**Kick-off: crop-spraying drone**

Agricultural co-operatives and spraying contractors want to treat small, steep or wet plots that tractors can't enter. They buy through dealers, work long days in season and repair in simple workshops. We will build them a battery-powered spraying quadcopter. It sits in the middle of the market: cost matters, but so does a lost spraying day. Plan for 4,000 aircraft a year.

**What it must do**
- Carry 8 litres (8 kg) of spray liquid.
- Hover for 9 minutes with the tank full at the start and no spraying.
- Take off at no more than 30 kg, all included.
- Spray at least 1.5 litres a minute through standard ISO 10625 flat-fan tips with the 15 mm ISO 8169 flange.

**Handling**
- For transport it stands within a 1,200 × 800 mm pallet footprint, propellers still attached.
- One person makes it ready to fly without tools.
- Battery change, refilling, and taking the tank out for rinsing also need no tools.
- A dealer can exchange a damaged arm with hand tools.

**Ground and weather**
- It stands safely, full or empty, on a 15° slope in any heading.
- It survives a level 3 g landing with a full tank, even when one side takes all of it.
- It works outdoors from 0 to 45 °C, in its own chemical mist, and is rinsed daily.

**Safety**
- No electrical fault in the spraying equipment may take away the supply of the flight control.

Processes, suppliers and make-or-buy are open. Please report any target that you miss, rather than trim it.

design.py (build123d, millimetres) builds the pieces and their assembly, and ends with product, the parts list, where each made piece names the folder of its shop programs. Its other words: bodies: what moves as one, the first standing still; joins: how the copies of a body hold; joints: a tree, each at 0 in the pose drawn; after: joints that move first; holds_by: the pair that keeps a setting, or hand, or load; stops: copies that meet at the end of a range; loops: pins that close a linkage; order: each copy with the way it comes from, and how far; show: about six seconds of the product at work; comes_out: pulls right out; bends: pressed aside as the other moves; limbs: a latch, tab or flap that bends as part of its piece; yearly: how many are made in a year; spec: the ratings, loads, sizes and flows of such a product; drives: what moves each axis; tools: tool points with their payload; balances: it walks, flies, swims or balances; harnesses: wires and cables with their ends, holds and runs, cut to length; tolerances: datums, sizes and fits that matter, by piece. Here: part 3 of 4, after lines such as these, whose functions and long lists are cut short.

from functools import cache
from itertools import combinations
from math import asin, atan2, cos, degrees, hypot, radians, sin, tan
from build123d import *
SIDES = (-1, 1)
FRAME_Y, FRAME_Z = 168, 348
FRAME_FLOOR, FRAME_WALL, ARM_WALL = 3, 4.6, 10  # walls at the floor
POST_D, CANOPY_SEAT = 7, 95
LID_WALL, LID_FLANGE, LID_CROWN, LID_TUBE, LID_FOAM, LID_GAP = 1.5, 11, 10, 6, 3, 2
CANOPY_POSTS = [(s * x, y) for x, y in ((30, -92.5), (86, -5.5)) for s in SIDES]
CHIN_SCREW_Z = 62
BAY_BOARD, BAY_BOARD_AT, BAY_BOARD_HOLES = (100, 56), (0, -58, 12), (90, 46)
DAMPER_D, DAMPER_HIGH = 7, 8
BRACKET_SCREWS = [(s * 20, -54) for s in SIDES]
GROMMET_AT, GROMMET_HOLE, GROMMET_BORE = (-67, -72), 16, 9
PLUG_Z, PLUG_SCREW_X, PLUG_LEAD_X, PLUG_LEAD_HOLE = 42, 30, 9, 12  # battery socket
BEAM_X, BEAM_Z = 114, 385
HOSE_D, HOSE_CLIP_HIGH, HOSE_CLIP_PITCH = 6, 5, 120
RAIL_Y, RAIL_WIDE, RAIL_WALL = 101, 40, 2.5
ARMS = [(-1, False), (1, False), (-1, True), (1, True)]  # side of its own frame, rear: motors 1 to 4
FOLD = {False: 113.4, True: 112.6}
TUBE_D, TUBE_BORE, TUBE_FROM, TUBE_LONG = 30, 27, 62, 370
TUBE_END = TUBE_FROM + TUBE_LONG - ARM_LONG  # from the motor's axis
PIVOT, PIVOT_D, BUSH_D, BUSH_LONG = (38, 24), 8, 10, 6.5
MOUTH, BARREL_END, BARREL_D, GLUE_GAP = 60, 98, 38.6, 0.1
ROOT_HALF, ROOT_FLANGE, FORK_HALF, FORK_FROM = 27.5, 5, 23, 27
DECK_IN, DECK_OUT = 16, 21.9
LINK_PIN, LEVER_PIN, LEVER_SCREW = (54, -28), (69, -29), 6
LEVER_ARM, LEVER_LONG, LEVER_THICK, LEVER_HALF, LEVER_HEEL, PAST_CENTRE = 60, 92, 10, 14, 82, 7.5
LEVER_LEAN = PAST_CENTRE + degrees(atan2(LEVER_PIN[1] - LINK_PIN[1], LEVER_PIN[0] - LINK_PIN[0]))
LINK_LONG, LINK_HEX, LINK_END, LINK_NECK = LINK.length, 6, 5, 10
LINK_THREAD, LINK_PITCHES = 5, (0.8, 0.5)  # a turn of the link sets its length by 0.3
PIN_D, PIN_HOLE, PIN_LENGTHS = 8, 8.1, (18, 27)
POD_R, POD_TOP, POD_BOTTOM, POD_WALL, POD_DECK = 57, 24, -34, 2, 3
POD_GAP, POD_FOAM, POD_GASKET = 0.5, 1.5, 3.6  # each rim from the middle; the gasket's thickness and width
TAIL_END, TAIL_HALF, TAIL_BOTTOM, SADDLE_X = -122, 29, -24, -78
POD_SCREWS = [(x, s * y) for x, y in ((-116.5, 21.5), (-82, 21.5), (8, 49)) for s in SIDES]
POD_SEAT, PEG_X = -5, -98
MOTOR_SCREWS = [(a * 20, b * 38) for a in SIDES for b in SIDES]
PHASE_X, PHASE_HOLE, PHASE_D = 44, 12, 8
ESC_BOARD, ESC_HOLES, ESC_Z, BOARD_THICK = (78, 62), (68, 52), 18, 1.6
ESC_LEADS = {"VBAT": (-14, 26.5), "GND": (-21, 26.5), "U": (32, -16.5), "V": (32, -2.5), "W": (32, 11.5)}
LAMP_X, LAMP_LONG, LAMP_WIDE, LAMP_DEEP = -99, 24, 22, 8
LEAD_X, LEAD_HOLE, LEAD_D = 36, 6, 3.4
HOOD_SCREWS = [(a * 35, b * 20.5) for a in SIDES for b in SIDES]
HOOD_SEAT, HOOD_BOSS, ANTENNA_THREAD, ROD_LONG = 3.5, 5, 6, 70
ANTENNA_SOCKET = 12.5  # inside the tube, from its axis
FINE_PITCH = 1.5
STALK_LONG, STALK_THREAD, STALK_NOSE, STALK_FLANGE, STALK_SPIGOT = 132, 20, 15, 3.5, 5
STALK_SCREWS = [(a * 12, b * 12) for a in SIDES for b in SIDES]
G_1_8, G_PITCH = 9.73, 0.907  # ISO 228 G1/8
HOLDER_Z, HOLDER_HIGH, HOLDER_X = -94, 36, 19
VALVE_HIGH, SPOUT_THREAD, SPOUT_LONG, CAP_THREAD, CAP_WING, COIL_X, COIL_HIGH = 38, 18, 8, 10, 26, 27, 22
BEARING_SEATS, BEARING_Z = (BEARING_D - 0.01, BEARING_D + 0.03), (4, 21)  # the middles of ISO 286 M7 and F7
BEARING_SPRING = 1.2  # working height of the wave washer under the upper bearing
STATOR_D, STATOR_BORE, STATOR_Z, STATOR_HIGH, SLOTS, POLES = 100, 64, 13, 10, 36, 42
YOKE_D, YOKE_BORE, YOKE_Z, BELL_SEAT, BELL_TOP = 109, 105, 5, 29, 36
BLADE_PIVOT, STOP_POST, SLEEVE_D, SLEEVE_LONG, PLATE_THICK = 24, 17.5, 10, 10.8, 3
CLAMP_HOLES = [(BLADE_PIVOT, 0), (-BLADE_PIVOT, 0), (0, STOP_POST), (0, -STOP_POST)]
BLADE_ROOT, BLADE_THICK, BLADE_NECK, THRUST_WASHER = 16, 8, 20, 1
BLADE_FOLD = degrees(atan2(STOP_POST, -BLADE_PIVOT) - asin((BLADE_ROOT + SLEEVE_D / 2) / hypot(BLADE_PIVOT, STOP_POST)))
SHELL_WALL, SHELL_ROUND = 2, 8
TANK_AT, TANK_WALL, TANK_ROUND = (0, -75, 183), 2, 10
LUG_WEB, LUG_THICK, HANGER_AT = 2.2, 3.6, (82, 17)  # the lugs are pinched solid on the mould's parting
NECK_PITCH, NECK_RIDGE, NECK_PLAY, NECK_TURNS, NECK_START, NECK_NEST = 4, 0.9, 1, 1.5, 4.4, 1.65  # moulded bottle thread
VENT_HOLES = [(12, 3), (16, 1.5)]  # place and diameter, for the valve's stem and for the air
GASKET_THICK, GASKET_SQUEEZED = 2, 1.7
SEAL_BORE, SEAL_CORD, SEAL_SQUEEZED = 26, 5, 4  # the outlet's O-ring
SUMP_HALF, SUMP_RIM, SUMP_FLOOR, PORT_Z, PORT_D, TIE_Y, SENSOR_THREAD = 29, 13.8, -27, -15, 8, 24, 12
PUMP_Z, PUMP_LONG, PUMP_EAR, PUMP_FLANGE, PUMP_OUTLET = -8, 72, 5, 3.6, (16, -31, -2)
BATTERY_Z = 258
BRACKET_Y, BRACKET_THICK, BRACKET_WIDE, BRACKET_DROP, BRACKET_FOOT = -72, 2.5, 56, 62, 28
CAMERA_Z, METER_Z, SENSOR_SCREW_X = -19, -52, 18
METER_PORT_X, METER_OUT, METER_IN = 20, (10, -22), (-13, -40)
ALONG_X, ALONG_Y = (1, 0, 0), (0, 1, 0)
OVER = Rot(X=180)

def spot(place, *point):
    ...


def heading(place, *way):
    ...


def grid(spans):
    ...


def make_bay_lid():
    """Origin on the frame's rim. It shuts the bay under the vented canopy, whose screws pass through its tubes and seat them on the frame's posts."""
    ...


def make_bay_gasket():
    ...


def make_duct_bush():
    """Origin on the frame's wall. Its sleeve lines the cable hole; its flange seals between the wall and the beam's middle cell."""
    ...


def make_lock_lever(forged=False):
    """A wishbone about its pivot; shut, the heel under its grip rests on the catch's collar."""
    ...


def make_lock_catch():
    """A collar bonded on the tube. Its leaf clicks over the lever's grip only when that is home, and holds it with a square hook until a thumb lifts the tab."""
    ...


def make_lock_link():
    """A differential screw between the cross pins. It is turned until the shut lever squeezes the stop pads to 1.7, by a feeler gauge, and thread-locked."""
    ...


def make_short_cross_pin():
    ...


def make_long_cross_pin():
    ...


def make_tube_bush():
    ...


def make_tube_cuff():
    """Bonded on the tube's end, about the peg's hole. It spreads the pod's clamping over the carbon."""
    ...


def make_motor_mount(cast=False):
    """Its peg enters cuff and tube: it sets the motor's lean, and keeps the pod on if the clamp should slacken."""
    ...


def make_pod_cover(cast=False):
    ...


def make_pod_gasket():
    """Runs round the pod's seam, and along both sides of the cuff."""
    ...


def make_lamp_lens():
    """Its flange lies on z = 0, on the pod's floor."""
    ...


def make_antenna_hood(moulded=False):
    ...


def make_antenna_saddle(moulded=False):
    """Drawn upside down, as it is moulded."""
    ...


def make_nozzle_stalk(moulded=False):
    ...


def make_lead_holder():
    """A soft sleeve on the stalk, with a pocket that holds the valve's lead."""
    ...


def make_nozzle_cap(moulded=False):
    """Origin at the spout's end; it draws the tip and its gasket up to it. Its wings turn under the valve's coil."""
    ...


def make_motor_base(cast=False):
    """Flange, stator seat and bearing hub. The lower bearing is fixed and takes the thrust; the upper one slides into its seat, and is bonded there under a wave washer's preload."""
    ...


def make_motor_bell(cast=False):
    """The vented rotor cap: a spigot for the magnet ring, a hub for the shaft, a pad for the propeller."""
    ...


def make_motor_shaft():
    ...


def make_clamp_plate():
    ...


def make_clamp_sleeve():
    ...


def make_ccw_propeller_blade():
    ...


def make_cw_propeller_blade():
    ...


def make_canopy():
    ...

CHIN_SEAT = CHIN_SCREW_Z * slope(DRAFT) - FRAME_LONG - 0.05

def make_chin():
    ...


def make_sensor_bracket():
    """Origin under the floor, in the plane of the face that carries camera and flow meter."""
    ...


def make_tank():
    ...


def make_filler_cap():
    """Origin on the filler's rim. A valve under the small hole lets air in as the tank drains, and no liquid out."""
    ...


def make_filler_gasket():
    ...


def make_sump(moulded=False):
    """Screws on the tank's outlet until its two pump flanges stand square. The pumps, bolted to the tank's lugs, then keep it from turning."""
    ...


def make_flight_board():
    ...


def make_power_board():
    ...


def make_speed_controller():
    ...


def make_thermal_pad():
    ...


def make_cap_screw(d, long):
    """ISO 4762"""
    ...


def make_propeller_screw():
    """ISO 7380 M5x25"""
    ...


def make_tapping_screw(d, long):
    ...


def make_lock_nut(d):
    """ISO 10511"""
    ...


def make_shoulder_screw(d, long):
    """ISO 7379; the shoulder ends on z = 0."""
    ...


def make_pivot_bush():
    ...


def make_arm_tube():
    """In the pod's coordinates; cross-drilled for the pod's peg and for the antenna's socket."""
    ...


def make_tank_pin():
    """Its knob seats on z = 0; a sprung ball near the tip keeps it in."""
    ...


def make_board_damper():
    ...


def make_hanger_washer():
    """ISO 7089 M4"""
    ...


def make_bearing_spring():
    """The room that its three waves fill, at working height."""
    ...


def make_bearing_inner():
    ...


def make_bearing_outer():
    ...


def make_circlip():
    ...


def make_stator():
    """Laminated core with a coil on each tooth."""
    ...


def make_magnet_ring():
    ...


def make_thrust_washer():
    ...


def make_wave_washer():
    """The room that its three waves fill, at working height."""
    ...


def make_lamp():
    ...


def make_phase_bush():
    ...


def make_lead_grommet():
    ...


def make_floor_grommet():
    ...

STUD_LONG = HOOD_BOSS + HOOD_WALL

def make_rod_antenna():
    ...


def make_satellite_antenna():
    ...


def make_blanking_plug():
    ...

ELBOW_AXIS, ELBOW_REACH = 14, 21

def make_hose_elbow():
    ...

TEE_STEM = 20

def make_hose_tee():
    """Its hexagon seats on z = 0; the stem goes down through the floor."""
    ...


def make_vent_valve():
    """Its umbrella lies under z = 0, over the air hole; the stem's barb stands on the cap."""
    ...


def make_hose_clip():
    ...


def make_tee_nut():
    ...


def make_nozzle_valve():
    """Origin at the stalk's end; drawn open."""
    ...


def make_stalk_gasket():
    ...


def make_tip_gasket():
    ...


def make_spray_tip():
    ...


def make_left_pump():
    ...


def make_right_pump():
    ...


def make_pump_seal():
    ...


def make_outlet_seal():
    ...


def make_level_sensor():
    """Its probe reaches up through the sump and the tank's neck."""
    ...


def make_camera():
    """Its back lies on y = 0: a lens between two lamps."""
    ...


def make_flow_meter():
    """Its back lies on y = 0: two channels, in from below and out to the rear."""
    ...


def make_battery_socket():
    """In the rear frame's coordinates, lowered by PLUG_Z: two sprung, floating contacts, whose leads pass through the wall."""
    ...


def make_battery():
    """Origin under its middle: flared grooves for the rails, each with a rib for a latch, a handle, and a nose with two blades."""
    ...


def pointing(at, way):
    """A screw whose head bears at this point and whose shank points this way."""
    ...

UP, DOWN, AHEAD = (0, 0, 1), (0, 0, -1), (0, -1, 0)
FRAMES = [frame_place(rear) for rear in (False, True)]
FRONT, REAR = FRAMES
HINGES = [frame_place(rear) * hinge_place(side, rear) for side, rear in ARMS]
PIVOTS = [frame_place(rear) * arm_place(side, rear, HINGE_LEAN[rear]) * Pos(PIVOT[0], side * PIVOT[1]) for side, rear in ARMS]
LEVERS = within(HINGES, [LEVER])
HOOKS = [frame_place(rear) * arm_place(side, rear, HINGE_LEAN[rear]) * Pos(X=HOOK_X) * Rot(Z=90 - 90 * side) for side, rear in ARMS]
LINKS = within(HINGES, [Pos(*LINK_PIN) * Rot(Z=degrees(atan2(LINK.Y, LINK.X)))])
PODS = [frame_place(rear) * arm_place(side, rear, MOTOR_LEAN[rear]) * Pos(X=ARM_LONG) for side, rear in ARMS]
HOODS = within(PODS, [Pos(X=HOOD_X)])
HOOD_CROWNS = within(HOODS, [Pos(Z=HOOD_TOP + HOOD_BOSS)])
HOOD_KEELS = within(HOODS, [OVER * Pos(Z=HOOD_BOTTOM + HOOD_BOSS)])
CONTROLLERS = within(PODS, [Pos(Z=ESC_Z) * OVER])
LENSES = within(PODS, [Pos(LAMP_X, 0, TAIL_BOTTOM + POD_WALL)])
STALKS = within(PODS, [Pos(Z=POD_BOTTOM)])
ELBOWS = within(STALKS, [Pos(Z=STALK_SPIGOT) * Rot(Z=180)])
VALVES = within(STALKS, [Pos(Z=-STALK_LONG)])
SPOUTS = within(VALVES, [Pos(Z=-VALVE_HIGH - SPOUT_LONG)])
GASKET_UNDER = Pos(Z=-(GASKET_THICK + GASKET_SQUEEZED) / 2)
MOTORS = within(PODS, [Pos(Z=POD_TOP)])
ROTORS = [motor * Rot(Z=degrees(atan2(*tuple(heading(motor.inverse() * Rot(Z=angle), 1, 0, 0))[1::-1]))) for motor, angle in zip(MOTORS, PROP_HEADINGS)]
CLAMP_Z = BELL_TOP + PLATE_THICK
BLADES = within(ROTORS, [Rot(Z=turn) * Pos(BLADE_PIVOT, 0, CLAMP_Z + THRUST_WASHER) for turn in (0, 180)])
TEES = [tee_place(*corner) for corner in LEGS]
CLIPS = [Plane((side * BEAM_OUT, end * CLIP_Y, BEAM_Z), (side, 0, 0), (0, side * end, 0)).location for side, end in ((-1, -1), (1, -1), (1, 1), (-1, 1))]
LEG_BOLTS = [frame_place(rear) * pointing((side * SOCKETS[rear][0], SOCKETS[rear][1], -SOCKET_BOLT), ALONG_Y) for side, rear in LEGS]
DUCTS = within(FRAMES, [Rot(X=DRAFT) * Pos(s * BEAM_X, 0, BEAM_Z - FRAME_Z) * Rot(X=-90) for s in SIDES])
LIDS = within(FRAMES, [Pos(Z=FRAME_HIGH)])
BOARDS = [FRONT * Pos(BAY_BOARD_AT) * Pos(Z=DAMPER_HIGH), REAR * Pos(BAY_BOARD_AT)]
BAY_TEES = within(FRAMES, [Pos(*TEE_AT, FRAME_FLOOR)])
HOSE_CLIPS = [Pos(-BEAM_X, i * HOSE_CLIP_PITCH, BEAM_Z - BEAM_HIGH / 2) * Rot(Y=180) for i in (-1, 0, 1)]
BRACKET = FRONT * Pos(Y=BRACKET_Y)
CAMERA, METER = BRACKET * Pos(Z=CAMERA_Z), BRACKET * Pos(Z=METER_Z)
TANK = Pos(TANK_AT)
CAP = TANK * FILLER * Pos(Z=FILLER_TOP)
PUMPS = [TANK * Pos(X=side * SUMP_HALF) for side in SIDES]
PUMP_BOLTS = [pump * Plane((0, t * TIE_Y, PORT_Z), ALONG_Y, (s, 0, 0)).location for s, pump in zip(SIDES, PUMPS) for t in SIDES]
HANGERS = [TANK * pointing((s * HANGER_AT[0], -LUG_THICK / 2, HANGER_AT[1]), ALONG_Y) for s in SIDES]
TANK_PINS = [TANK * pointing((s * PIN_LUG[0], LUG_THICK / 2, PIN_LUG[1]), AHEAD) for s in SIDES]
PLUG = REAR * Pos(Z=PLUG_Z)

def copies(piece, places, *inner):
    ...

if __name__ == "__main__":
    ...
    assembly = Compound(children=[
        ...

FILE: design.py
        *copies(make_pivot_bush(), PIVOTS, Pos(Z=DECK_OUT), OVER * Pos(Z=DECK_OUT)),  # Pivot bush
        *copies(make_shoulder_screw(PIVOT_D, 2 * ROOT_HALF), PIVOTS, OVER * Pos(Z=-ROOT_HALF)),  # Pivot bolt
        *copies(make_lock_nut(6), PIVOTS, Pos(Z=ROOT_HALF)),  # Pivot nut
        *copies(make_lock_lever(), LEVERS),  # Lock lever
        *copies(make_shoulder_screw(LEVER_SCREW, 6), LEVERS, Pos(Z=DECK_OUT), OVER * Pos(Z=DECK_OUT)),  # Lever screw
        *copies(make_lock_link(), LINKS),  # Lock link
        *copies(make_short_cross_pin(), LINKS),  # Short cross pin
        *copies(make_long_cross_pin(), LINKS, Pos(X=LINK_LONG)),  # Long cross pin
        *copies(make_arm_tube(), PODS),  # Arm tube
        *copies(make_lock_catch(), HOOKS),  # Lock catch
        *copies(make_tube_cuff(), PODS, Pos(X=PEG_X)),  # Tube cuff
        *copies(make_tube_bush(), PODS, Pos(X=TUBE_END) * Rot(Y=90)),  # Tube bush
        *copies(make_antenna_hood(), HOODS),  # Antenna hood
        *copies(make_antenna_saddle(), HOODS, OVER),  # Antenna saddle
        *copies(make_tapping_screw(2.9, 13), HOODS, *[pointing((x, y, -HOOD_SEAT), UP) for x, y in HOOD_SCREWS]),  # Hood screw
        *copies(make_rod_antenna(), HOOD_KEELS[:2]),  # Rod antenna
        *copies(make_satellite_antenna(), HOOD_CROWNS[2:]),  # Satellite antenna
        *copies(make_blanking_plug(), HOOD_CROWNS[:2] + HOOD_KEELS[2:]),  # Blanking plug
        *copies(make_motor_mount(), PODS),  # Motor mount
        *copies(make_pod_cover(), PODS),  # Pod cover
        *copies(make_pod_gasket(), PODS, Pos(Z=-POD_GAP)),  # Pod gasket
        *copies(make_cap_screw(4, 14), PODS, *[pointing((x, y, POD_SEAT), UP) for x, y in POD_SCREWS]),  # Pod screw
        *copies(make_phase_bush(), MOTORS, Pos(PHASE_X, 0, -POD_DECK)),  # Phase bush
        *copies(make_thermal_pad(), PODS, Pos(Z=ESC_Z)),  # Thermal pad
        *copies(make_speed_controller(), CONTROLLERS),  # Speed controller
        *copies(make_cap_screw(3, 6), CONTROLLERS, *[Pos(x, y, BOARD_THICK) for x, y in grid(ESC_HOLES)]),  # Controller screw
        *copies(make_lamp_lens(), LENSES),  # Lamp lens
        *copies(make_lamp(), LENSES, Pos(Z=1.5 - LAMP_DEEP)),  # Lamp
        *copies(make_lead_grommet(), STALKS, Pos(X=LEAD_X)),  # Lead grommet
        *copies(make_nozzle_stalk(), STALKS),  # Nozzle stalk
        *copies(make_cap_screw(3, 10), STALKS, *[pointing((x, y, -STALK_FLANGE), UP) for x, y in STALK_SCREWS]),  # Stalk screw
        *copies(make_hose_elbow(), ELBOWS),  # Hose elbow
        *copies(make_lead_holder(), STALKS, Pos(Z=HOLDER_Z)),  # Lead holder
        *copies(make_stalk_gasket(), VALVES, GASKET_UNDER),  # Stalk gasket
        *copies(make_nozzle_valve(), VALVES),  # Nozzle valve
        *copies(make_tip_gasket(), SPOUTS, GASKET_UNDER),  # Tip gasket
        *copies(make_spray_tip(), SPOUTS, Pos(Z=-GASKET_SQUEEZED)),  # Spray tip
        *copies(make_nozzle_cap(), SPOUTS),  # Nozzle cap
        *copies(make_motor_base(), MOTORS),  # Motor base
        *copies(make_cap_screw(4, 10), MOTORS, *[pointing((x, y, -POD_DECK), UP) for x, y in MOTOR_SCREWS]),  # Motor screw
        *copies(make_bearing_outer(), MOTORS, *[Pos(Z=z) for z in BEARING_Z]),  # Bearing outer ring
        *copies(make_bearing_inner(), MOTORS, *[Pos(Z=z) for z in BEARING_Z]),  # Bearing inner ring
        *copies(make_bearing_spring(), MOTORS, Pos(Z=BEARING_Z[1] - BEARING_SPRING)),  # Bearing wave washer
        *copies(make_stator(), MOTORS),  # Motor stator
        *copies(make_magnet_ring(), ROTORS),  # Motor rotor
        *copies(make_motor_bell(), ROTORS),  # Motor bell
        *copies(make_motor_shaft(), ROTORS),  # Motor shaft
        *copies(make_circlip(), ROTORS, Pos(Z=BEARING_Z[0] - 1.05)),  # Circlip
        *copies(make_clamp_plate(), ROTORS, Pos(Z=BELL_TOP), Pos(Z=CLAMP_Z + SLEEVE_LONG)),  # Clamp plate
        *copies(make_clamp_sleeve(), ROTORS, *[Pos(x, y, CLAMP_Z) for x, y in CLAMP_HOLES]),  # Clamp sleeve
        *copies(make_propeller_screw(), ROTORS, *[Pos(x, y, CLAMP_Z + SLEEVE_LONG + PLATE_THICK) for x, y in CLAMP_HOLES]),  # Clamp screw
        *copies(make_thrust_washer(), BLADES, Pos(Z=-THRUST_WASHER), Pos(Z=BLADE_THICK)),  # Thrust washer
        *copies(make_wave_washer(), BLADES, Pos(Z=BLADE_THICK + THRUST_WASHER)),  # Wave washer
        *copies(make_ccw_propeller_blade(), BLADES[0:2] + BLADES[4:6]),  # CCW propeller blade
        *copies(make_cw_propeller_blade(), BLADES[2:4] + BLADES[6:8]),  # CW propeller blade
        *copies(make_bay_gasket(), LIDS, Pos(Z=LID_GAP - LID_FOAM)),  # Bay gasket
        *copies(make_bay_lid(), LIDS),  # Bay lid
        *copies(make_canopy(), FRAMES),  # Canopy
        *copies(make_cap_screw(3, 30), FRAMES, *[Pos(x, y, CANOPY_SEAT + SHELL_WALL) for x, y in CANOPY_POSTS]),  # Canopy screw
        *copies(make_chin(), FRAMES),  # Chin
        *copies(make_cap_screw(3, 10), FRAMES, *[pointing((x, CHIN_SEAT - SHELL_WALL, CHIN_SCREW_Z), ALONG_Y) for x, _ in CANOPY_POSTS[:2]]),  # Chin screw
        *copies(make_board_damper(), BOARDS[:1], *[Pos(x, y, -DAMPER_HIGH) for x, y in grid(BAY_BOARD_HOLES)]),  # Board damper
        BOARDS[0] * make_flight_board(),  # Flight board-1
        BOARDS[1] * make_power_board(),  # Power board-1
        *copies(make_cap_screw(3, 6), BOARDS, *[Pos(x, y, BOARD_THICK) for x, y in grid(BAY_BOARD_HOLES)]),  # Board screw
        *copies(make_duct_bush(), DUCTS),  # Duct bush
        *copies(make_hose_tee(), BAY_TEES),  # Hose tee
        *copies(make_tee_nut(), BAY_TEES, OVER * Pos(Z=FRAME_FLOOR)),  # Bulkhead nut
        *copies(make_hose_clip(), HOSE_CLIPS),  # Hose clip
        FRONT * Pos(*GROMMET_AT) * make_floor_grommet(),  # Floor grommet-1
        BRACKET * make_sensor_bracket(),  # Sensor bracket-1
        *copies(make_cap_screw(4, 10), [FRONT], *[pointing((x, y, -BRACKET_THICK), UP) for x, y in BRACKET_SCREWS]),  # Bracket screw
        CAMERA * make_camera(),  # Camera-1
        METER * make_flow_meter(),  # Flow meter-1
        *copies(make_cap_screw(3, 10), [CAMERA, METER], *[pointing((s * SENSOR_SCREW_X, BRACKET_THICK, 0), (0, -1, 0)) for s in SIDES]),  # Sensor screw
        TANK * make_tank(),  # Tank-1
        *copies(make_tank_pin(), TANK_PINS),  # Tank pin
        CAP * make_filler_cap(),  # Filler cap-1
        CAP * Pos(0, VENT_HOLES[0][0], GASKET_SQUEEZED) * make_vent_valve(),  # Vent valve-1
        CAP * OVER * GASKET_UNDER * make_filler_gasket(),  # Filler gasket-1
        TANK * Pos(Z=-SEAL_SQUEEZED / 2) * make_outlet_seal(),  # Outlet gasket-1
        TANK * make_sump(),  # Sump-1
        PUMPS[0] * make_right_pump(),  # Right pump-1
        PUMPS[1] * make_left_pump(),  # Left pump-1
        *copies(make_pump_seal(), [TANK * Pos(s * (SUMP_HALF + 0.58), 0, PORT_Z) * Rot(Y=90) for s in SIDES]),  # Pump seal
        *copies(make_cap_screw(4, 16), PUMP_BOLTS, Pos(Z=PUMP_EAR)),  # Pump bolt
        *copies(make_lock_nut(4), PUMP_BOLTS, OVER * Pos(Z=PUMP_FLANGE - 0.2)),  # Pump nut
        *copies(make_cap_screw(4, 16), HANGERS, Pos(Z=LUG_THICK)),  # Hanger bolt
        *copies(make_hanger_washer(), HANGERS, OVER * Pos(Z=LUG_THICK)),  # Hanger washer
        *copies(make_lock_nut(4), HANGERS, OVER * Pos(Z=LUG_THICK + 0.8)),  # Hanger nut
        TANK * Pos(Z=SUMP_FLOOR) * make_level_sensor(),  # Level sensor-1
        PLUG * make_battery_socket(),  # Battery socket-1
        *copies(make_cap_screw(4, 14), [PLUG], *[pointing((s * PLUG_SCREW_X, 4, 0), (0, -1, 0)) for s in SIDES]),  # Socket screw
        Pos(0, RAIL_Y, BATTERY_Z) * make_battery(),  # Battery-1
    ])


# ---------------------------------------------------------------- wiring

ANTENNAS = ["Rod antenna-1", "Rod antenna-2", "Satellite antenna-1", "Satellite antenna-2"]
LINK_NETS = ["VPUMP", "GND", "+5V", "VSENSE", "CANH", "CANL", "RTK_TX", "RTK_RX"]
SPRAY_NETS = {"right pump": ["VPUMP_A", "GND", "PUMP_A"], "left pump": ["VPUMP_B", "GND", "PUMP_B"], "level": ["VPROBE", "GND", "LEVEL"],
              "meter": ["VPROBE", "GND", "FLOW_A", "FLOW_B"], "camera": ["VCAMERA", "GND", "VIDEO"]}
SPRAY_CORES = [("1", "brown", 0.5), ("3", "blue", 0.5), ("4", "black", 0.01), ("2", "white", 0.01)]  # pin, colour, amps: M8 and M5 plugs to IEC 61076-2-104 and -105; three poles have no pin 2
ARM_AMPS, PHASE_AMPS = 20, 23  # at the drives' rated torque; the phase's is the r.m.s. of 28 A blocks


def socket(board, ref, **more):
    return {"board": board, "ref": ref, **more}


def lead(copy, place, at, out, by="lead", **more):
    return {"on": copy, "by": by, "at": spot(place, *at), "out": heading(place, *out), **more}


def hold(place, at, along, **by):
    return {"at": spot(place, *at), "along": heading(place, *along), **by}


def led(place, *points):
    return [spot(place, *point) for point in points]


def hose(start, end):
    return {"kind": "white PU hose 6x4", "d": HOSE_D, "from": start, "to": end}


CAN_CORES = [[net, str(pin), str(pin), colour, 0.05] for pin, (net, colour) in enumerate((("CANH", "yellow"), ("CANL", "green"), ("GND>CAN_GND", "black")), 1)]


def arm_loom(k):
    """Supply, CAN, antenna lead and spray hose run through hinge and tube; the front arms' supply comes through the side beams.
    The loom is finished and tested with its pod on the bench, and threaded from the pod's end, plugs first."""
    n, (side, rear), pod, hinge, hood = k + 1, ARMS[k], PODS[k], HINGES[k], HOODS[k]
    bay, board, esc, up = FRAMES[rear], "Power board-1" if rear else "Flight board-1", f"Speed controller-{k + 1}", 1 if rear else -1
    fed = side if rear else -side
    duct = BEAM_Z - FRAME_Z
    feed = led(REAR, (fed * 42, -55, 58)) if rear else [*led(REAR, (fed * 45, -38, 60), (fed * 95, -26, 44), (fed * BEAM_X, -4, duct - 3), (fed * BEAM_X, FRAME_Y, duct - 5)), *led(FRONT, (side * BEAM_X, -4, duct - 3), (side * 90, -26, 44), (side * 58, -30, 46))]
    coax = (("J4", "J5"), ("J9", "J10"))[rear][side > 0]
    return {
        "name": f"Arm {n}", "after": f"@nozzle {n}",
        "ends": {"feed": socket("Power board-1", f"J{3 + k}"), "can": socket(board, f"J{(7 if rear else 2) + (side > 0)}"), "radio": socket(board, coax, exit=heading(bay, *ALONG_Y)),
                 "tee": lead(f"Hose tee-{rear + 1}", BAY_TEES[rear], (side * ELBOW_REACH, 0, ELBOW_AXIS), (side, 0, 0), "fitting"),
                 "plus": socket(esc, "J1"), "minus": socket(esc, "J2"), "bus": socket(esc, "J6"),
                 "elbow": lead(f"Hose elbow-{n}", ELBOWS[k], (ELBOW_REACH, 0, ELBOW_AXIS), ALONG_X, "fitting"),
                 "antenna": lead(ANTENNAS[k], hood, (0, 0, up * ANTENNA_SOCKET), (0, 0, -up), "U.FL", exit=heading(hood, -1, 0, 0))},
        "holds": {"bay": hold(hinge, (-22, 0, 0), ALONG_X), "root": hold(hinge, (0, 0, 0), ALONG_X, by=f"Frame bush-{n}"),
                  "tube": hold(pod, (TUBE_END, 0, 0), ALONG_X, by=f"Tube bush-{n}")},
        "runs": [{"via": ["feed", 88 if rear else 596, *feed, "bay"], "cover": "twisted"}, ["can", 66, "bay"], ["radio", (125, 65, 70, 120)[k], "bay"], ["tee", 82, "bay"], ["bay", 22, "root"],
                 {"via": ["root", 460, *led(hinge, (MOUTH, 0, 0), (250, 0, 0)), "tube"], "cover": "braid"},
                 ["tube", 98, spot(pod, -25, -28, -14), "plus"], ["tube", 92, spot(pod, -35, -28, -10), "minus"], ["tube", 80, spot(pod, -42, 14, -10), "bus"], ["tube", 57, "elbow"],
                 ["root", 378, *led(hinge, (MOUTH, 0, 9), (150, 0, 9)), spot(hood, -60, 0, up * 10), "antenna"]],
        "wires": [["VBAT", "feed.2", "plus.1", "AWG12 silicone red", ARM_AMPS], ["GND", "feed.1", "minus.1", "AWG12 silicone black", ARM_AMPS]],
        "cables": [hose("tee", "elbow"), {"kind": "coax", "d": 1.13, "from": "radio", "to": "antenna"},
                   {"kind": "3x0.14 twisted cable", "d": 3.5, "from": "can", "to": "bus", "cores": CAN_CORES}]}

def pod_leads(k):
    n, pod, stalk, esc = k + 1, PODS[k], STALKS[k], f"Speed controller-{k + 1}"
    return [
        {"name": f"Motor {n}", "after": esc,
         "ends": {"coils": lead(f"Motor stator-{n}", MOTORS[k], (PHASE_X, 0, STATOR_Z - 3), DOWN, row=heading(pod, *ALONG_X), pitch=3),
                  **{phase: socket(esc, f"J{3 + i}") for i, phase in enumerate("UVW")}},
         "holds": {"deck": hold(MOTORS[k], (PHASE_X, 0, 0), DOWN, by=f"Phase bush-{n}"), "split": hold(pod, (PHASE_X, 0, ESC_Z - 6), DOWN)},
         "runs": [{"via": ["coils", STATOR_Z - 3, "deck", POD_TOP - ESC_Z + 6, "split"], "cover": "shrink"},  # glue-lined, so that no water runs between the wires
                  *[["split", long, spot(pod, PHASE_X - 6, -ESC_LEADS[phase][1] / 2, -6), phase] for phase, long in zip("UVW", (52, 50, 50))]],
         "wires": [[phase, f"coils.{i + 1}", f"{phase}.1", "AWG14 silicone black", PHASE_AMPS] for i, phase in enumerate("UVW")]},
        {"name": f"Lamp {n}", "after": f"Lamp-{n}",
         "ends": {"board": socket(esc, "J7"), "lamp": lead(f"Lamp-{n}", LENSES[k], (4, 0, 5.5 - LAMP_DEEP), UP)},
         "runs": [["board", 100, *led(pod, (-45, 20, -18), (-60, 6, -19), (SADDLE_X, 1, -18.7)), "lamp"]],
         "wires": [["VOUTER", "board.1", "lamp.1", "AWG28 red", 0.05], ["LAMP", "board.2", "lamp.2", "AWG28 black", 0.05]]},
        {"name": f"Valve {n}", "after": f"@nozzle {n}",
         "ends": {"board": socket(esc, "J8", fitted_in_place=True), "valve": lead(f"Nozzle valve-{n}", VALVES[k], (COIL_X, 0, COIL_HIGH - VALVE_HIGH), UP)},
         "holds": {"grommet": hold(stalk, (LEAD_X, 0, 1), DOWN, by=f"Lead grommet-{n}"), "holder": hold(stalk, (HOLDER_X, 0, HOLDER_Z + 2), DOWN, by=f"Lead holder-{n}")},
         "runs": [["board", 115, *led(pod, (-8, 34, -18), (20, 32, -18), (34, 14, -8)), "grommet", 100, spot(stalk, HOLDER_X + 2, 0, HOLDER_Z + HOLDER_HIGH), "holder", 59, "valve"]],
         "cables": [{"kind": "2x0.14 PUR cable", "d": LEAD_D, "from": "board", "to": "valve", "cores": [["VOUTER", "1", "1", "brown", 0.25], ["VALVE", "2", "2", "blue", 0.25]]}]}]


def body_looms():
    duct, meter_x = BEAM_Z - FRAME_Z, [s * METER_PORT_X for s in SIDES]
    pins = iter(range(1, 17))
    clips = {f"clip {i}": hold(clip, (0, 0, HOSE_CLIP_HIGH), ALONG_Y, by=f"Hose clip-{i}") for i, clip in enumerate(HOSE_CLIPS, 1)}
    return [
        *[{"name": f"Battery {net}", "after": "Board screw-8",
           "ends": {"socket": lead("Battery socket-1", PLUG, (s * PLUG_LEAD_X, -7, 0), AHEAD), "board": socket("Power board-1", ref)},
           "runs": [["socket", 49, "board"]], "wires": [[net, "socket.1", "board.1", f"AWG6 silicone {colour}", 4 * ARM_AMPS + 1]]}
          for s, ref, net, colour in ((-1, "J1", "VBAT", "red"), (1, "J2", "GND", "black"))],
        {"name": "Link", "after": "Board screw-8",
         "ends": {"power": socket("Power board-1", "J11"), "flight": socket("Flight board-1", "J1")},
         "runs": [{"via": ["power", 670, *led(REAR, (32, -62, 66), (60, -32, 68), (100, -20, 48), (BEAM_X, -4, duct + 4), (BEAM_X, FRAME_Y, duct + 5)), *led(FRONT, (-BEAM_X, -4, duct + 4), (-95, -20, 52), (-50, -30, 62)), "flight"], "cover": "twisted"}],
         "wires": [[net, f"power.{pin}", f"flight.{pin}", f"AWG{22 if pin < 4 else 26} {colour}", *[0.9] * (pin < 4)]
                   for pin, (net, colour) in enumerate(zip(LINK_NETS, "red black orange grey yellow green white blue".split()), 1)]},
        {"name": "Spray system", "after": "Tank pin-2",
         "ends": {"board": socket("Flight board-1", "J6", fitted_in_place=True),
                  **{name: lead(f"{name.capitalize()}-1", pump, (s * 22, -19, PUMP_Z - 7), AHEAD, "M8 3", keyed="label") for name, pump, s in zip(("right pump", "left pump"), PUMPS, SIDES)},
                  "level": lead("Level sensor-1", TANK, (0, 0, SUMP_FLOOR - 6), DOWN, "M5 3", exit=AHEAD),
                  "meter": lead("Flow meter-1", METER, (-30, -13, -22), (-1, 0, 0), "M5 4", exit=UP), "camera": lead("Camera-1", CAMERA, (-38, 0, -8), ALONG_Y, "M5 3", exit=(-1, 0, 0))},
         "holds": {"floor": hold(FRONT, (*GROMMET_AT, FRAME_FLOOR / 2), DOWN, by="Floor grommet-1"), "sensors": hold(FRONT, (*GROMMET_AT, -32), DOWN),
                   "pumps": hold(TANK, (-35, -98, -15), ALONG_Y)},
         "runs": [["board", 103, spot(FRONT, -44, -76, 54), "floor", 34, "sensors"], ["floor", 56, "camera"], ["sensors", 50, "meter"],
                  {"via": ["sensors", 185, spot(TANK, -58, -145, 40), "pumps"], "cover": "white braid"},
                  ["pumps", 125, "level"], ["pumps", 56, "right pump"], ["pumps", 112, "left pump"]],
         "cables": [{"kind": f"{len(nets)}x0.14 PUR cable", "d": 3.3, "from": "board", "to": name,
                     "cores": [[net, str(next(pins)), *core] for net, core in zip(nets, SPRAY_CORES)]}
                    for name, nets in SPRAY_NETS.items()]},
        *[{"name": f"{name} hose", "after": "Tank pin-2",
           "ends": {"pump": lead(f"{name}-1", pump, (s * PUMP_OUTLET[0], *PUMP_OUTLET[1:]), AHEAD, "fitting"), "meter": lead("Flow meter-1", METER, (x, *METER_IN), DOWN, "fitting")},
           "runs": [["pump", 190, "meter"]], "cables": [hose("pump", "meter")]} for name, pump, s, x in zip(("Right pump", "Left pump"), PUMPS, SIDES, meter_x)],
        *[{"name": f"{name} hose", "after": "Sensor screw-4",
           "ends": {"meter": lead("Flow meter-1", METER, (x, *METER_OUT), ALONG_Y, "fitting"), "tee": lead(f"Hose tee-{i + 1}", BAY_TEES[i], (0, 0, -TEE_STEM), DOWN, "fitting")},
           "holds": holds, "runs": [["meter", *way, "tee"]], "cables": [hose("meter", "tee")]}
          for i, (name, x, holds, way) in enumerate((
              ("Front", meter_x[1], {}, [85]),
              ("Rear", meter_x[0], clips, [185, (-75, -192, 305), "clip 1", HOSE_CLIP_PITCH + 1, "clip 2", HOSE_CLIP_PITCH + 1, "clip 3", 185, (-92, 168, 332), (-30, 187, 302)])))]]


# Rails: VBAT, 51.8 V, from the battery's fuse and switch, through the power board to the four speed controllers (Battery and Arm looms):
# 69 A in hover, 81 A at the rated torque, 193 A for the seconds of full thrust. Silicone wire carries 91 A (AWG6), 38 A (AWG12) and 29 A (AWG14) without end.
# VLOGIC, 51.8 V, has a fuse of its own and feeds only the converter for +5V, 1 A: flight board (Link) and RTK receiver. +3V3 is made on each board.
# VPUMP, 51.8 V, fused at 4 A, reaches the flight board by the Link. There each pump and the camera have their own fuse, and the sensors take VPROBE,
# 5 V limited to 0.2 A, so that no fault in the spray system reaches the flight controller's supply.
# Each speed controller drives its motor (Motor leads), and from its own +12V, through a fuse, a lamp and a nozzle valve; the flight board commands it over CAN.
# The flight board runs both pumps and reads level sensor, flow meter and camera (Spray system). Antennas reach their modules by coax.
HARNESSES = [arm_loom(k) for k in range(4)] + [harness for k in range(4) for harness in pod_leads(k)] + body_looms()


# ---------------------------------------------------------------- product

def thread(d, pitch, start, long, way=UP, male=False):
    return {"male": male, "d": d, "pitch": pitch, "from": Vector(start), "to": Vector(start) + Vector(way) * long}


def bought(name, material, finish, grams, *threads, **more):
    return {"bought": name, "material": material, "finish": finish, "grams": grams, **({"threads": list(threads)} if threads else {}), **more}


def standard(name, lock=""):
    """Fasteners have a black zinc flake coat. Every machine screw without a lock nut is locked, by a nylon patch where thread lock would craze the plastic."""
    return {"bought": f"{name} {lock}".strip(), "finish": COATED}


CAST, NYLON, TUBING, EPDM, FKM = "aluminium A380", "PA6-GF30", "aluminium 6061-T6", "rubber EPDM", "rubber FKM"
BLACK, GREY, PLASTIC, RUBBER, COATED = "#202124 paint", "#74777a paint", "#1d1e20 plastic", "black rubber", "black zinc flake steel"
MADE = {  # material, finish, fine and pipe threads
    "Front frame": (CAST, BLACK), "Rear frame": (CAST, BLACK), "Side beam": ("aluminium 6063-T6", "black anodised"),
    "Stowage clip": (NYLON, PLASTIC), "Clip catch": (EPDM, RUBBER), "Battery rail": (NYLON, PLASTIC), "Latch rail": (NYLON, PLASTIC),
    "Tank pad": (EPDM, RUBBER), "Tank stop": (NYLON, PLASTIC),
    "Left skid": (TUBING, BLACK), "Right skid": (TUBING, BLACK), "Front crossbar": (TUBING, "black anodised"), "Rear crossbar": (TUBING, "black anodised"),
    "Left tee clamp": (NYLON, PLASTIC), "Right tee clamp": (NYLON, PLASTIC),
    "Hinge root": (CAST, BLACK), "Stop pad": (EPDM, RUBBER), "Arm knuckle": (CAST, BLACK), "Lock lever": (TUBING, "black anodised"), "Lock catch": (NYLON, PLASTIC),
    "Lock link": ("stainless steel 420", "stainless steel", thread(LINK_THREAD, LINK_PITCHES[0], (-LINK_END, 0, 0), 12, ALONG_X, True),
                  thread(LINK_THREAD, LINK_PITCHES[1], (LINK_LONG + LINK_END, 0, 0), -12, ALONG_X, True)),
    **{f"{name} cross pin": ("stainless steel 420", "stainless steel", thread(LINK_THREAD, pitch, (-PIN_D / 2, 0, 0), PIN_D, ALONG_X)) for name, pitch in zip(("Short", "Long"), LINK_PITCHES)},
    "Frame bush": (EPDM, RUBBER), "Tube bush": (EPDM, RUBBER), "Duct bush": (EPDM, RUBBER), "Tube cuff": (TUBING, "black anodised"),
    "Bay lid": ("ASA", PLASTIC), "Bay gasket": ("foam", RUBBER), "Pod gasket": ("foam", RUBBER),  # the foam is closed-cell EPDM, adhesive on one side
    "Antenna hood": (NYLON, PLASTIC), "Antenna saddle": (NYLON, PLASTIC),
    "Motor mount": (CAST, GREY), "Pod cover": (CAST, GREY), "Lamp lens": ("PC", "#e8452c clear plastic"),
    "Thermal pad": ("silicone", "grey rubber"),  # ceramic-filled, 3 W/mK
    "Nozzle stalk": (NYLON, PLASTIC, thread(G_1_8, G_PITCH, (0, 0, STALK_SPIGOT), -8), thread(STALK_THREAD, FINE_PITCH, (0, 0, -STALK_LONG), 10, male=True)),
    "Lead holder": (EPDM, RUBBER), "Stalk gasket": (FKM, RUBBER), "Tip gasket": (FKM, RUBBER),
    "Nozzle cap": ("acetal (POM)", PLASTIC, thread(SPOUT_THREAD, FINE_PITCH, (0, 0, 7), -8)),
    "Motor base": (CAST, BLACK), "Motor bell": (CAST, BLACK), "Motor shaft": ("stainless steel 420", "stainless steel"),
    "Clamp plate": (TUBING, "black anodised"), "Clamp sleeve": ("stainless steel 303", "stainless steel"),
    "CCW propeller blade": (NYLON, PLASTIC), "CW propeller blade": (NYLON, PLASTIC),
    "Canopy": ("ASA", "#eeeeea plastic"), "Chin": ("ASA", "#c4c6c4 plastic"),  # the tail has the same two shells as the nose
    "Sensor bracket": ("aluminium 5052-H32", "black anodised"), "Tank": ("HDPE", "#e9e9e0 plastic"),
    "Filler cap": ("PP", PLASTIC), "Filler gasket": (FKM, RUBBER),
    "Sump": ("acetal (POM)", PLASTIC, thread(SENSOR_THREAD, 1, (0, 0, SUMP_FLOOR), 4.5)),
    # these boards are varnished and lie in gasketed bays and pods that drain at the bottom
    "Flight board": ("FR4", "green"), "Power board": ("FR4", "green"), "Speed controller": ("FR4", "green"),
}
MOTOR = "frameless brushless outrunner motor 10010, 84 KV, 51.8 V 2500 W, sensorless"
PUMP = "brushless diaphragm pump for 14S packs, 51.8 V 20 W, 0.9 l/min, 4 bar, with driver, strainer and relief valve, "
LOCKED, PATCHED = "thread lock", "nylon patch"
BOUGHT = {
    "Beam screw": standard("ISO4762 M5x10", LOCKED), "Root screw": standard("ISO4762 M5x14", LOCKED), "Pivot nut": standard("ISO10511 M6"),
    "Clip screw": standard("TAPPING 3.9x32"), "Rail screw": standard("TAPPING 3.9x32"), "Stop screw": standard("TAPPING 3.9x32"), "Hood screw": standard("TAPPING 2.9x13"),
    "Leg bolt": standard("ISO4762 M4x35"), "Leg nut": standard("ISO10511 M4"), "Pump bolt": standard("ISO4762 M4x16"), "Pump nut": standard("ISO10511 M4"),
    "Hanger bolt": standard("ISO4762 M4x16"), "Hanger washer": standard("ISO7089 M4"), "Hanger nut": standard("ISO10511 M4"),
    "Tee bolt": standard("ISO4762 M3x30"), "Crossbar bolt": standard("ISO4762 M3x25"), "Crossbar nut": standard("ISO10511 M3"),
    "Pod screw": standard("ISO4762 M4x14", LOCKED), "Socket screw": standard("ISO4762 M4x14", LOCKED), "Clamp screw": standard("ISO7380 M5x25", LOCKED),
    "Motor screw": standard("ISO4762 M4x10", LOCKED), "Bracket screw": standard("ISO4762 M4x10", LOCKED),
    "Controller screw": standard("ISO4762 M3x6", LOCKED), "Board screw": standard("ISO4762 M3x6", LOCKED),
    **{f"{name} screw": standard("ISO4762 M3x10", PATCHED) for name in ("Stalk", "Chin", "Sensor")}, "Canopy screw": standard("ISO4762 M3x30", PATCHED),
    "Pump seal": {"bought": "ORING 10x1.5", "material": FKM}, "Outlet gasket": {"bought": "ORING 26x5", "material": FKM}, "Tank bumper": {"bought": "FOOT 16x5", "material": EPDM},
    "Bearing outer ring": {"bought": "BEARING 6901"}, "Bearing inner ring": {"bought": "BEARING 6901"},  # sealed, with C3 clearance for the fits
    "Bearing wave washer": bought("wave spring washer for bearing 6901, 23.6 x 20 x 0.3, 35 N", "stainless spring steel 301", "stainless steel", 0.3, flexible=True),
    "Tank pin": bought("detent pin 6 x 30 with knob, stainless, 17 kN double shear, draws at 20 N", "stainless steel 304", "blackened steel", 19),
    "Board damper": bought("silicone gel damper 7 x 8, M3 stud and tapped hole", "silicone", "grey rubber", 1.1, thread(3, 0.5, (0, 0, 0), -6, male=True), thread(3, 0.5, (0, 0, DAMPER_HIGH), -5.5)),
    "Pivot bush": bought("flanged composite bush 8 x 10 x 7.5, flange 15", "mild steel strip with sintered bronze and PTFE lining", "tin-plated steel", 2.33),
    "Pivot bolt": bought("shoulder screw 8 x 55, M6, ISO 7379, 12.9", "alloy steel 42CrMo4", COATED, 29, thread(6, 1, (0, 0, 0), -11, male=True)),
    "Lever screw": bought("shoulder screw 6 x 6, M5, 12.9, thread lock", "alloy steel 42CrMo4", COATED, 5.2, thread(5, 0.8, (0, 0, 0), -9.5, male=True)),
    "Arm tube": bought("roll-wrapped carbon fibre tube 30 x 27 x 370, cross-drilled", "carbon fibre", "#17181a plastic", 78),
    "Rod antenna": bought("rod antenna 2.4 and 5.8 GHz, M6 stud, U.FL socket", "ASA", PLASTIC, 8, thread(ANTENNA_THREAD, 1, (0, 0, 0), -STUD_LONG, male=True)),
    "Satellite antenna": bought("GNSS RTK patch antenna, M6 stud, U.FL socket", "ASA", PLASTIC, 18, thread(ANTENNA_THREAD, 1, (0, 0, 0), -STUD_LONG, male=True)),
    "Blanking plug": bought("nylon blanking plug M6", "PA6", PLASTIC, 0.3, thread(ANTENNA_THREAD, 1, (0, 0, 0), -6, male=True)),
    "Lamp": bought("potted LED module 12 V 0.5 W, with leads", "PC", "#ff5a3c plastic", 2),
    "Lead grommet": bought("rubber grommet for a 6 mm hole, 2 mm panel", EPDM, RUBBER, 0.3, flexible=True),
    "Floor grommet": bought("rubber grommet for a 16 mm hole, 3 mm panel", EPDM, RUBBER, 1.4, flexible=True),
    "Phase bush": bought("rubber grommet for a 12 mm hole, 6 mm panel", EPDM, RUBBER, 0.8, flexible=True),
    "Hose elbow": bought("push-in elbow G1/8, 6 mm tube, 10 bar", "acetal (POM)", PLASTIC, 6, thread(G_1_8, G_PITCH, (0, 0, 0), -6, male=True)),
    "Hose tee": bought("push-in bulkhead tee M12x1, 6 mm tube, 10 bar", "acetal (POM)", PLASTIC, 11, thread(12, 1, (0, 0, 0), -12, male=True)),
    "Vent valve": bought("umbrella check valve 12 mm, for a 3 mm hole in a 3 mm wall, opens at 10 mbar", FKM, RUBBER, 0.3),
    "Hose clip": bought("self-adhesive hose clip, 6 mm", "PA6", PLASTIC, 0.7),
    "Bulkhead nut": bought("nylon panel nut M12x1", "PA6", PLASTIC, 0.7, thread(12, 1, (0, 0, 0), 4)),
    "Nozzle valve": bought("solenoid nozzle valve 12 V 3 W, 6 bar, with lead", "PP-GF30", PLASTIC, 85,
                           thread(STALK_THREAD, FINE_PITCH, (0, 0, 10), -11), thread(SPOUT_THREAD, FINE_PITCH, (0, 0, -VALVE_HIGH), -SPOUT_LONG, male=True)),
    "Spray tip": bought("flat fan spray tip 110-01, ISO 10625", "acetal (POM)", "#d9661f plastic", 1.5),
    "Motor stator": bought(MOTOR, "electrical steel and copper", "copper", 330), "Motor rotor": bought(MOTOR, "steel and NdFeB", BLACK, 175),
    "Circlip": bought("shaft circlip DIN 471 12 x 1, groove 11.5 x 1.1", "stainless spring steel 301", "stainless steel", 0.5, flexible=True),
    "Thrust washer": bought("acetal washer 10.3 x 24 x 1", "acetal (POM)", PLASTIC, 0.5),
    "Wave washer": bought("wave spring washer 10 x 16 x 0.2, for 10 mm shaft, 30 N", "stainless spring steel 301", "stainless steel", 0.19, flexible=True),
    "Camera": bought("FPV camera with two searchlights, for 14S packs, 51.8 V 3 W, IP67", "PC", PLASTIC, 130, *[thread(3, 0.5, (s * SENSOR_SCREW_X, 0, 0), -10, ALONG_Y) for s in SIDES]),
    "Flow meter": bought("two-channel electromagnetic flow meter 5 V 0.5 W, 6 mm push-in ports", "PP-GF30", PLASTIC, 120,
                         *[thread(3, 0.5, (s * SENSOR_SCREW_X, 0, 0), -10, ALONG_Y) for s in SIDES]),
    "Left pump": bought(PUMP + "left hand", "PP-GF30", PLASTIC, 260), "Right pump": bought(PUMP + "right hand", "PP-GF30", PLASTIC, 260),
    "Level sensor": bought("optical liquid level sensor M12x1 with seal, probe 53 long, 5 V", "PPSU", PLASTIC, 11, thread(SENSOR_THREAD, 1, (0, 0, 0), 6, male=True)),
    "Battery socket": bought("blade battery socket 120 A, 250 A for 30 s, 80 V, anti-spark, with AWG6 leads", "PA6-GF30 V0", PLASTIC, 90),
    "Battery": bought("lithium battery pack 14S 51.8 V 12 Ah, with switch, fuse, protection and thermistor", "PC-ABS V0", "#2a2b2d plastic", 4800),
}
PIECES = {name: {"folder": name.lower().replace(" ", "_"), "material": material, "finish": finish, **({"threads": threads} if threads else {})}
          for name, (material, finish, *threads) in MADE.items()} | BOUGHT


def share(name, k, count=1):
    """The copies of a piece in the k-th of several like groups."""
    return [f"{name}-{k * count + i + 1}" for i in range(count)]


def blades(k):
    return share("CW propeller blade" if k % 2 else "CCW propeller blade", k // 2, 2)


def put(names, place=Location(), way=UP, travel=40):
    return {"put": [names] if isinstance(names, str) else names, "from": heading(place, *way), "travel": travel}


ON_ARM = {"Arm knuckle": 1, "Pivot bush": 2, "Lever screw": 2, "Arm tube": 1, "Lock catch": 1, "Tube cuff": 1, "Tube bush": 1, "Antenna hood": 1, "Antenna saddle": 1, "Hood screw": 4, "Blanking plug": 1,
          "Motor mount": 1, "Pod cover": 1, "Pod gasket": 1, "Pod screw": 6, "Phase bush": 1, "Thermal pad": 1, "Speed controller": 1, "Controller screw": 4, "Lamp lens": 1, "Lamp": 1, "Lead grommet": 1,
          "Nozzle stalk": 1, "Stalk screw": 4, "Hose elbow": 1, "Lead holder": 1, "Stalk gasket": 1, "Nozzle valve": 1, "Tip gasket": 1, "Spray tip": 1, "Nozzle cap": 1,
          "Motor base": 1, "Motor screw": 4, "Bearing outer ring": 2, "Bearing wave washer": 1, "Motor stator": 1}
ON_ROTOR = {"Motor bell": 1, "Motor rotor": 1, "Motor shaft": 1, "Bearing inner ring": 2, "Circlip": 1, "Clamp plate": 2, "Clamp sleeve": 4, "Clamp screw": 4,
            "Thrust washer": 4, "Wave washer": 2}
BLADES_STOWED, STOWED_SPLAY = 80, {False: 40, True: 24}  # each blade's fold for transport; how far the pair points away from the body
ASIDE = 150  # the front pairs are turned so much further while the rear arms fold
HOOK_LIFT, LATCH_PUSH = 6, 6  # how far the leaves are bent to let go


def lever_swing(k):
    """How far the lever has turned on the knuckle when the arm is folded."""
    fixed = spot(Pos(*PIVOT) * Rot(Z=-FOLD[ARMS[k][1]]) * Pos(*PIVOT).inverse(), *LINK_PIN) - Vector(LEVER_PIN)
    corner = 90 - degrees(asin((LEVER_ARM ** 2 + fixed.length ** 2 - LINK_LONG ** 2) / (2 * LEVER_ARM * fixed.length)))
    return 360 - degrees(atan2(fixed.Y, fixed.X)) - corner + LEVER_LEAN


def stowed(k, spun=0):
    """Both blades folded back along the arm."""
    along = heading(ROTORS[k].inverse() * MOTORS[k], *ALONG_X)
    return {f"rotor {k + 1}": spun + degrees(atan2(along.Y, along.X)) + 90 + ARMS[k][0] * STOWED_SPLAY[ARMS[k][1]], f"blade {k + 1}a": BLADES_STOWED, f"blade {k + 1}b": -BLADES_STOWED}


def arm_joints(k):
    """Open, the lever lies past centre under its safety catch and locks the arm; folded, the clip's catch holds it."""
    n, rotor, upright = k + 1, ROTORS[k], heading(HINGES[k], *UP)
    return [
        {"name": f"fold {n}", "type": "hinge", "on": "frame", "moves": f"arm {n}", "at": PIVOTS[k].position, "axis": upright, "holds_by": [f"Clip catch-{n}", f"Arm tube-{n}"]},
        {"name": f"lock {n}", "type": "hinge", "on": f"arm {n}", "moves": f"lever {n}", "at": LEVERS[k].position, "axis": -upright, "range": [0, lever_swing(k)],
         "after": stowed(k) | {f"safety catch {n}": HOOK_LIFT}, "holds_by": [f"Lock catch-{n}", f"Lock lever-{n}"]},
        {"name": f"link pin {n}", "type": "hinge", "on": "frame", "moves": f"link {n}", "at": LINKS[k].position, "axis": upright},
        {"name": f"rotor {n}", "type": "hinge", "on": f"arm {n}", "moves": f"rotor {n}", "at": rotor.position, "axis": heading(rotor, *UP)},
        *[{"name": f"blade {n}{letter}", "type": "hinge", "on": f"rotor {n}", "moves": f"blade {n}{letter}", "at": BLADES[2 * k + i].position, "axis": heading(rotor, *UP),
           "range": [-BLADE_FOLD, BLADE_FOLD], "holds_by": [share("Thrust washer", 2 * k + i, 2)[1], blades(k)[i]]} for i, letter in enumerate("ab")]]


def arm_steps(k):
    """Motor and nozzle are built aside. The lock is screwed to the root, the arm hung in it, and the pod clamped on the tube.
    The upper bearing is pressed on by its inner ring, the lower one by both rings at once; the rotor is balanced with its shaft.
    The tube is bonded in a fixture that clocks its peg hole to the pivot."""
    n, pod, hinge, pivot = k + 1, PODS[k], HINGES[k], PIVOTS[k]
    outer, inner, bushes, screws = (share(name, k, 2) for name in ("Bearing outer ring", "Bearing inner ring", "Pivot bush", "Lever screw"))
    crown, keel = (f"Blanking plug-{n}", ANTENNAS[k])[::1 if k < 2 else -1]
    return [
        {"group": f"bell {n}", "steps": [{"put": [f"Motor bell-{n}"]}, put(f"Motor shaft-{n}", pod), put(f"Motor rotor-{n}", pod, DOWN), put([outer[1], inner[1]], pod, DOWN)]},
        {"group": f"motor {n}", "steps": [
            {"put": [f"Motor base-{n}"]}, put(f"Motor stator-{n}", pod), put(f"Bearing wave washer-{n}", pod), put(f"@bell {n}", pod), put([outer[0], inner[0]], pod, DOWN),
            put(f"Circlip-{n}", pod, DOWN), put(f"Motor mount-{n}", pod, DOWN), put(share("Motor screw", k, 4), pod, DOWN), put(f"Thermal pad-{n}", pod, DOWN),
            put(f"Phase bush-{n}", pod, DOWN), put(f"Speed controller-{n}", pod, DOWN), put(share("Controller screw", k, 4), pod, DOWN)]},
        {"group": f"nozzle {n}", "steps": [
            {"put": [f"Pod cover-{n}"]}, put(f"Pod gasket-{n}", pod), put(f"Lamp lens-{n}", pod), put(f"Lamp-{n}", pod), put(f"Lead grommet-{n}", pod, DOWN),
            put(f"Nozzle stalk-{n}", pod, DOWN), put(share("Stalk screw", k, 4), pod, DOWN), put(f"Hose elbow-{n}", pod), put(f"Lead holder-{n}", pod, DOWN, 80),
            *[put(f"{name}-{n}", pod, DOWN) for name in ("Stalk gasket", "Nozzle valve", "Tip gasket", "Spray tip")],
            put(f"Nozzle cap-{n}", pod, DOWN, 18) | {"lead": FINE_PITCH, "at": SPOUTS[k].position}]},
        {"group": f"arm {n}", "steps": [
            {"put": [f"Arm knuckle-{n}"]}, put(bushes[0], pivot), put(bushes[1], pivot, DOWN), put(f"Arm tube-{n}", hinge, ALONG_X, 50)]},
        {"group": f"lever {n}", "steps": [{"put": [f"Lock lever-{n}"]}, put(f"Long cross pin-{n}", hinge)]},
        {"group": f"hood {n}", "steps": [{"put": [f"Antenna hood-{n}"]}, put(crown, pod)]},
        {"group": f"saddle {n}", "steps": [{"put": [f"Antenna saddle-{n}"]}, put(keel, pod, DOWN)]},
        put(f"Short cross pin-{n}", pivot), put(f"Lock link-{n}", LINKS[k], ALONG_X), put(f"@lever {n}", LINKS[k], ALONG_X, 100),
        put(f"@arm {n}", hinge, ALONG_Y, 75), put(f"Pivot bolt-{n}", pivot, DOWN, 70), put(f"Pivot nut-{n}", pivot), put(screws[0], hinge, UP, 20), put(screws[1], hinge, DOWN, 20),
        put(f"Lock catch-{n}", hinge, ALONG_X, 300), put(f"Tube cuff-{n}", hinge, ALONG_X, 60), put(f"@nozzle {n}", pod, DOWN),
        *[{"put": [f"{name} bush-{n}"], "path": [heading(pod, far + 15, 0, 0), heading(pod, 0, 0, 40)]} for name, far in (("Frame", TUBE_FROM + TUBE_LONG), ("Tube", 0))],
        put(f"@motor {n}", pod), put(share("Pod screw", k, 6), pod, DOWN), put(f"@hood {n}", pod), put(f"@saddle {n}", pod, DOWN), put(share("Hood screw", k, 4), pod, DOWN)]


def propeller_steps(k):
    plates, washers = share("Clamp plate", k, 2), share("Thrust washer", k, 4)
    return [put(names, PODS[k]) for names in (plates[0], share("Clamp sleeve", k, 4), washers[::2], blades(k), washers[1::2], share("Wave washer", k, 2), plates[1], share("Clamp screw", k, 4))]


ORDER = [
    {"put": ["Front frame-1"]},
    put(share("Duct bush", 0, 2), way=ALONG_Y, travel=60), put(share("Side beam", 0, 2), way=ALONG_Y, travel=60),
    {"group": "tail", "steps": [{"put": ["Rear frame-1"]}, put(share("Duct bush", 1, 2), way=AHEAD, travel=60)]}, put("@tail", way=ALONG_Y, travel=60),
    *[put(share("Beam screw", i, 8), way=(s, 0, 0)) for i, s in enumerate(SIDES)],
    *[step for k, clip in enumerate(CLIPS) for step in (put(f"Stowage clip-{k + 1}", clip, ALONG_X), put(share("Clip screw", k, 2), clip, (-1, 0, 0)))],
    *[step for i, s in enumerate(SIDES) for step in (put(("Battery rail-1", "Latch rail-1")[i], way=(-s, 0, 0)), put(share("Rail screw", i, 2), way=(s, 0, 0)))],
    *[step for i, s in enumerate(SIDES) for step in (put(f"Tank stop-{i + 1}", way=(-s, 0, 0)), put(share("Stop screw", i, 2), way=(s, 0, 0)))],
    put(share("Clip catch", 0, 4), way=AHEAD, travel=15), put(share("Tank pad", 0, 4)), put(share("Tank bumper", 0, 2), way=ALONG_Y),
    put(share("Hose clip", 0, 3), way=DOWN), put("Battery socket-1", way=AHEAD), put(share("Socket screw", 0, 2), way=AHEAD),
    *[put(names, hinge, ALONG_X, 70) for k, hinge in enumerate(HINGES) for names in (f"Hinge root-{k + 1}", share("Root screw", k, 4), share("Stop pad", k, 2))],
    put(share("Hose tee", 0, 2), travel=100), put(share("Bulkhead nut", 0, 2), way=DOWN), put("Floor grommet-1", way=DOWN),
    put("Sensor bracket-1", way=DOWN), put(share("Bracket screw", 0, 2), way=DOWN), put(["Camera-1", "Flow meter-1"], way=AHEAD), put(share("Sensor screw", 0, 4), way=ALONG_Y, travel=20),
    put(share("Board damper", 0, 4), travel=100), put(["Flight board-1", "Power board-1"], travel=100), put(share("Board screw", 0, 8), travel=100),
    put(["Left skid-1", "Right skid-1"], way=DOWN),
    *[put(f"{name}-{k + 1}", bolt, way) for k, bolt in enumerate(LEG_BOLTS) for name, way in (("Leg bolt", UP), ("Leg nut", DOWN))],
    *[put(f"Left tee clamp-{k + 1}", tee) for k, tee in enumerate(TEES) if k % 2 == 0], *[put(f"Right tee clamp-{k + 1}", tee, DOWN) for k, tee in enumerate(TEES) if k % 2],
    put("Front crossbar-1", TEES[0], DOWN), put("Rear crossbar-1", TEES[2], DOWN),
    *[put(f"Right tee clamp-{k + 1}", tee, DOWN) for k, tee in enumerate(TEES) if k % 2 == 0], *[put(f"Left tee clamp-{k + 1}", tee) for k, tee in enumerate(TEES) if k % 2],
    *[step for k, tee in enumerate(TEES) for step in (put([f"Tee bolt-{k + 1}", f"Crossbar bolt-{k + 1}"], tee), put(share("Crossbar nut", k, 2), tee, DOWN))],
    *[step for k in range(4) for step in arm_steps(k)],
    {"group": "tank", "steps": [
        {"put": ["Tank-1"]}, put("Outlet gasket-1", way=DOWN), put("Sump-1", way=DOWN, travel=20) | {"lead": NECK_PITCH, "at": TANK_AT}, put("Level sensor-1", way=DOWN, travel=60),
        *[put(name, way=(s, 0, 0), travel=100) for s, names in zip(SIDES, (("Pump seal-1", "Right pump-1"), ("Pump seal-2", "Left pump-1"))) for name in names],
        *[step for i, s in enumerate(SIDES) for step in (put(share("Pump bolt", i, 2), way=(s, 0, 0), travel=100), {"put": share("Pump nut", i, 2), "path": [(-s * 9, 0, 0), (0, 0, -30)]})],
        put(share("Hanger bolt", 0, 2), way=AHEAD), put(share("Hanger washer", 0, 2), way=ALONG_Y), put(share("Hanger nut", 0, 2), way=ALONG_Y)]},
    put("@tank", travel=400), put(share("Tank pin", 0, 2), way=ALONG_Y),
    *[step for n in (1, 2) for step in ({"group": f"lid {n}", "steps": [{"put": [f"Bay lid-{n}"]}, put(f"Bay gasket-{n}", way=DOWN)]}, put(f"@lid {n}", travel=140))],
    *[step for i, place in enumerate(FRAMES) for step in (put(f"Chin-{i + 1}", place, AHEAD), put(share("Chin screw", i, 2), place, AHEAD))],
    put(share("Canopy", 0, 2), travel=120), put(share("Canopy screw", 0, 8), travel=90),
    *[step for k in range(4) for step in propeller_steps(k)],
    {"group": "cap", "steps": [{"put": ["Filler cap-1"]}, put("Vent valve-1", CAP, DOWN), put("Filler gasket-1", CAP, DOWN)]},
    put("@cap", CAP, travel=16) | {"lead": NECK_PITCH, "at": CAP.position}, put("Battery-1", travel=300)]

SPINS = (1440, -1440, 1440, -1440)
STOWED = {joint: angle for k, spin in enumerate(SPINS) for joint, angle in stowed(k, spin).items()}

product = {
    "name": "Agricultural spraying quadcopter drone",
    "yearly": 4000,
    "pieces": PIECES,
    "bodies": {"frame": ["Front frame-1"], "filler cap": ["Filler cap-1", "Filler gasket-1", "Vent valve-1"], "battery": ["Battery-1"]} | {
        name: members for k in range(4) for name, members in (
            (f"arm {k + 1}", [copy for piece, count in ON_ARM.items() for copy in share(piece, k, count)] + [ANTENNAS[k]]),
            (f"lever {k + 1}", share("Lock lever", k)), (f"link {k + 1}", share("Lock link", k) + share("Short cross pin", k) + share("Long cross pin", k)),
            (f"rotor {k + 1}", [copy for piece, count in ON_ROTOR.items() for copy in share(piece, k, count)]),
            (f"blade {k + 1}a", blades(k)[:1]), (f"blade {k + 1}b", blades(k)[1:]))},
    # The lower bearings' outer rings have retaining compound as well as their light press fit, for the hub grows when hot
    "joins": [[copy, f"{other}-{k + 1}", how] for k in range(4) for piece, count, other, how in (
        ("Arm tube", 1, "Arm knuckle", "glue"), ("Stop pad", 2, "Hinge root", "glue"), ("Clip catch", 1, "Stowage clip", "snap"), ("Pivot bush", 2, "Arm knuckle", "press"),
        ("Tube bush", 1, "Arm tube", "press"), ("Lock catch", 1, "Arm tube", "glue"), ("Tube cuff", 1, "Arm tube", "glue"), ("Pod gasket", 1, "Pod cover", "glue"), ("Motor mount", 1, "Tube cuff", "clamp"),
        ("Pod cover", 1, "Tube cuff", "clamp"), ("Antenna hood", 1, "Arm tube", "clamp"), ("Antenna saddle", 1, "Arm tube", "clamp"), ("Thermal pad", 1, "Motor mount", "glue"),
        ("Lamp lens", 1, "Pod cover", "glue"), ("Lamp", 1, "Lamp lens", "glue"), ("Lead holder", 1, "Nozzle stalk", "press"),
        ("Bearing inner ring", 2, "Motor shaft", "press"), ("Motor stator", 1, "Motor base", "glue"),
        ("Motor rotor", 1, "Motor bell", "glue"), ("Motor shaft", 1, "Motor bell", "press"), ("Phase bush", 1, "Motor mount", "glue")) for copy in share(piece, k, count)]
    + [[copy, f"Motor base-{k + 1}", how] for k in range(4) for copy, how in zip(share("Bearing outer ring", k, 2), ("press", "glue"))]
    + [[f"{bush} bush-{k + 1}", "Rear frame-1" if rear else "Front frame-1", "press"] for k, (_, rear) in enumerate(ARMS) for bush in ("Frame", "Duct")]
    + [[clip, "Side beam-1", "glue"] for clip in share("Hose clip", 0, 3)] + [[bumper, "Front frame-1", "glue"] for bumper in share("Tank bumper", 0, 2)]
    + [["Vent valve-1", "Filler cap-1", "snap"]] + [[f"Bay gasket-{n}", f"Bay lid-{n}", "glue"] for n in (1, 2)]
    + [[f"Lock link-{n}", f"{name} cross pin-{n}", "glue"] for n in range(1, 5) for name in ("Short", "Long")]  # thread lock, which a spanner breaks to reset the link
    # The tank's shoulders rest on the pads, and two pins hold it down. With these drawn, and its hoses and plugs pulled, it lifts out with its pumps.
    + [[f"Tank pin-{n}", f"Stowage clip-{n}", "snap"] for n in (1, 2)]
    + [join for k in range(4) for join in ([f"Tank pad-{k + 1}", f"Side beam-{k // 2 + 1}", "glue"], ["Tank-1", f"Tank pad-{k + 1}", "rests"])],
    "joints": [joint for k in range(4) for joint in arm_joints(k)] + [
        {"name": "filler cap", "type": "screw", "on": "frame", "moves": "filler cap", "at": CAP.position, "axis": heading(CAP, *UP), "pitch": NECK_PITCH, "range": [0, 720], "comes_out": True},
        {"name": "battery", "type": "slide", "on": "frame", "moves": "battery", "at": (0, RAIL_Y, BATTERY_Z), "axis": UP, "range": [0, 160], "comes_out": True,
         "after": {"pack latch": LATCH_PUSH}, "holds_by": "hand"}],
    "loops": [{"between": [f"link {k + 1}", f"lever {k + 1}"], "at": spot(lever, LEVER_ARM, 0, 0), "axis": heading(lever, *UP)} for k, lever in enumerate(LEVERS)],
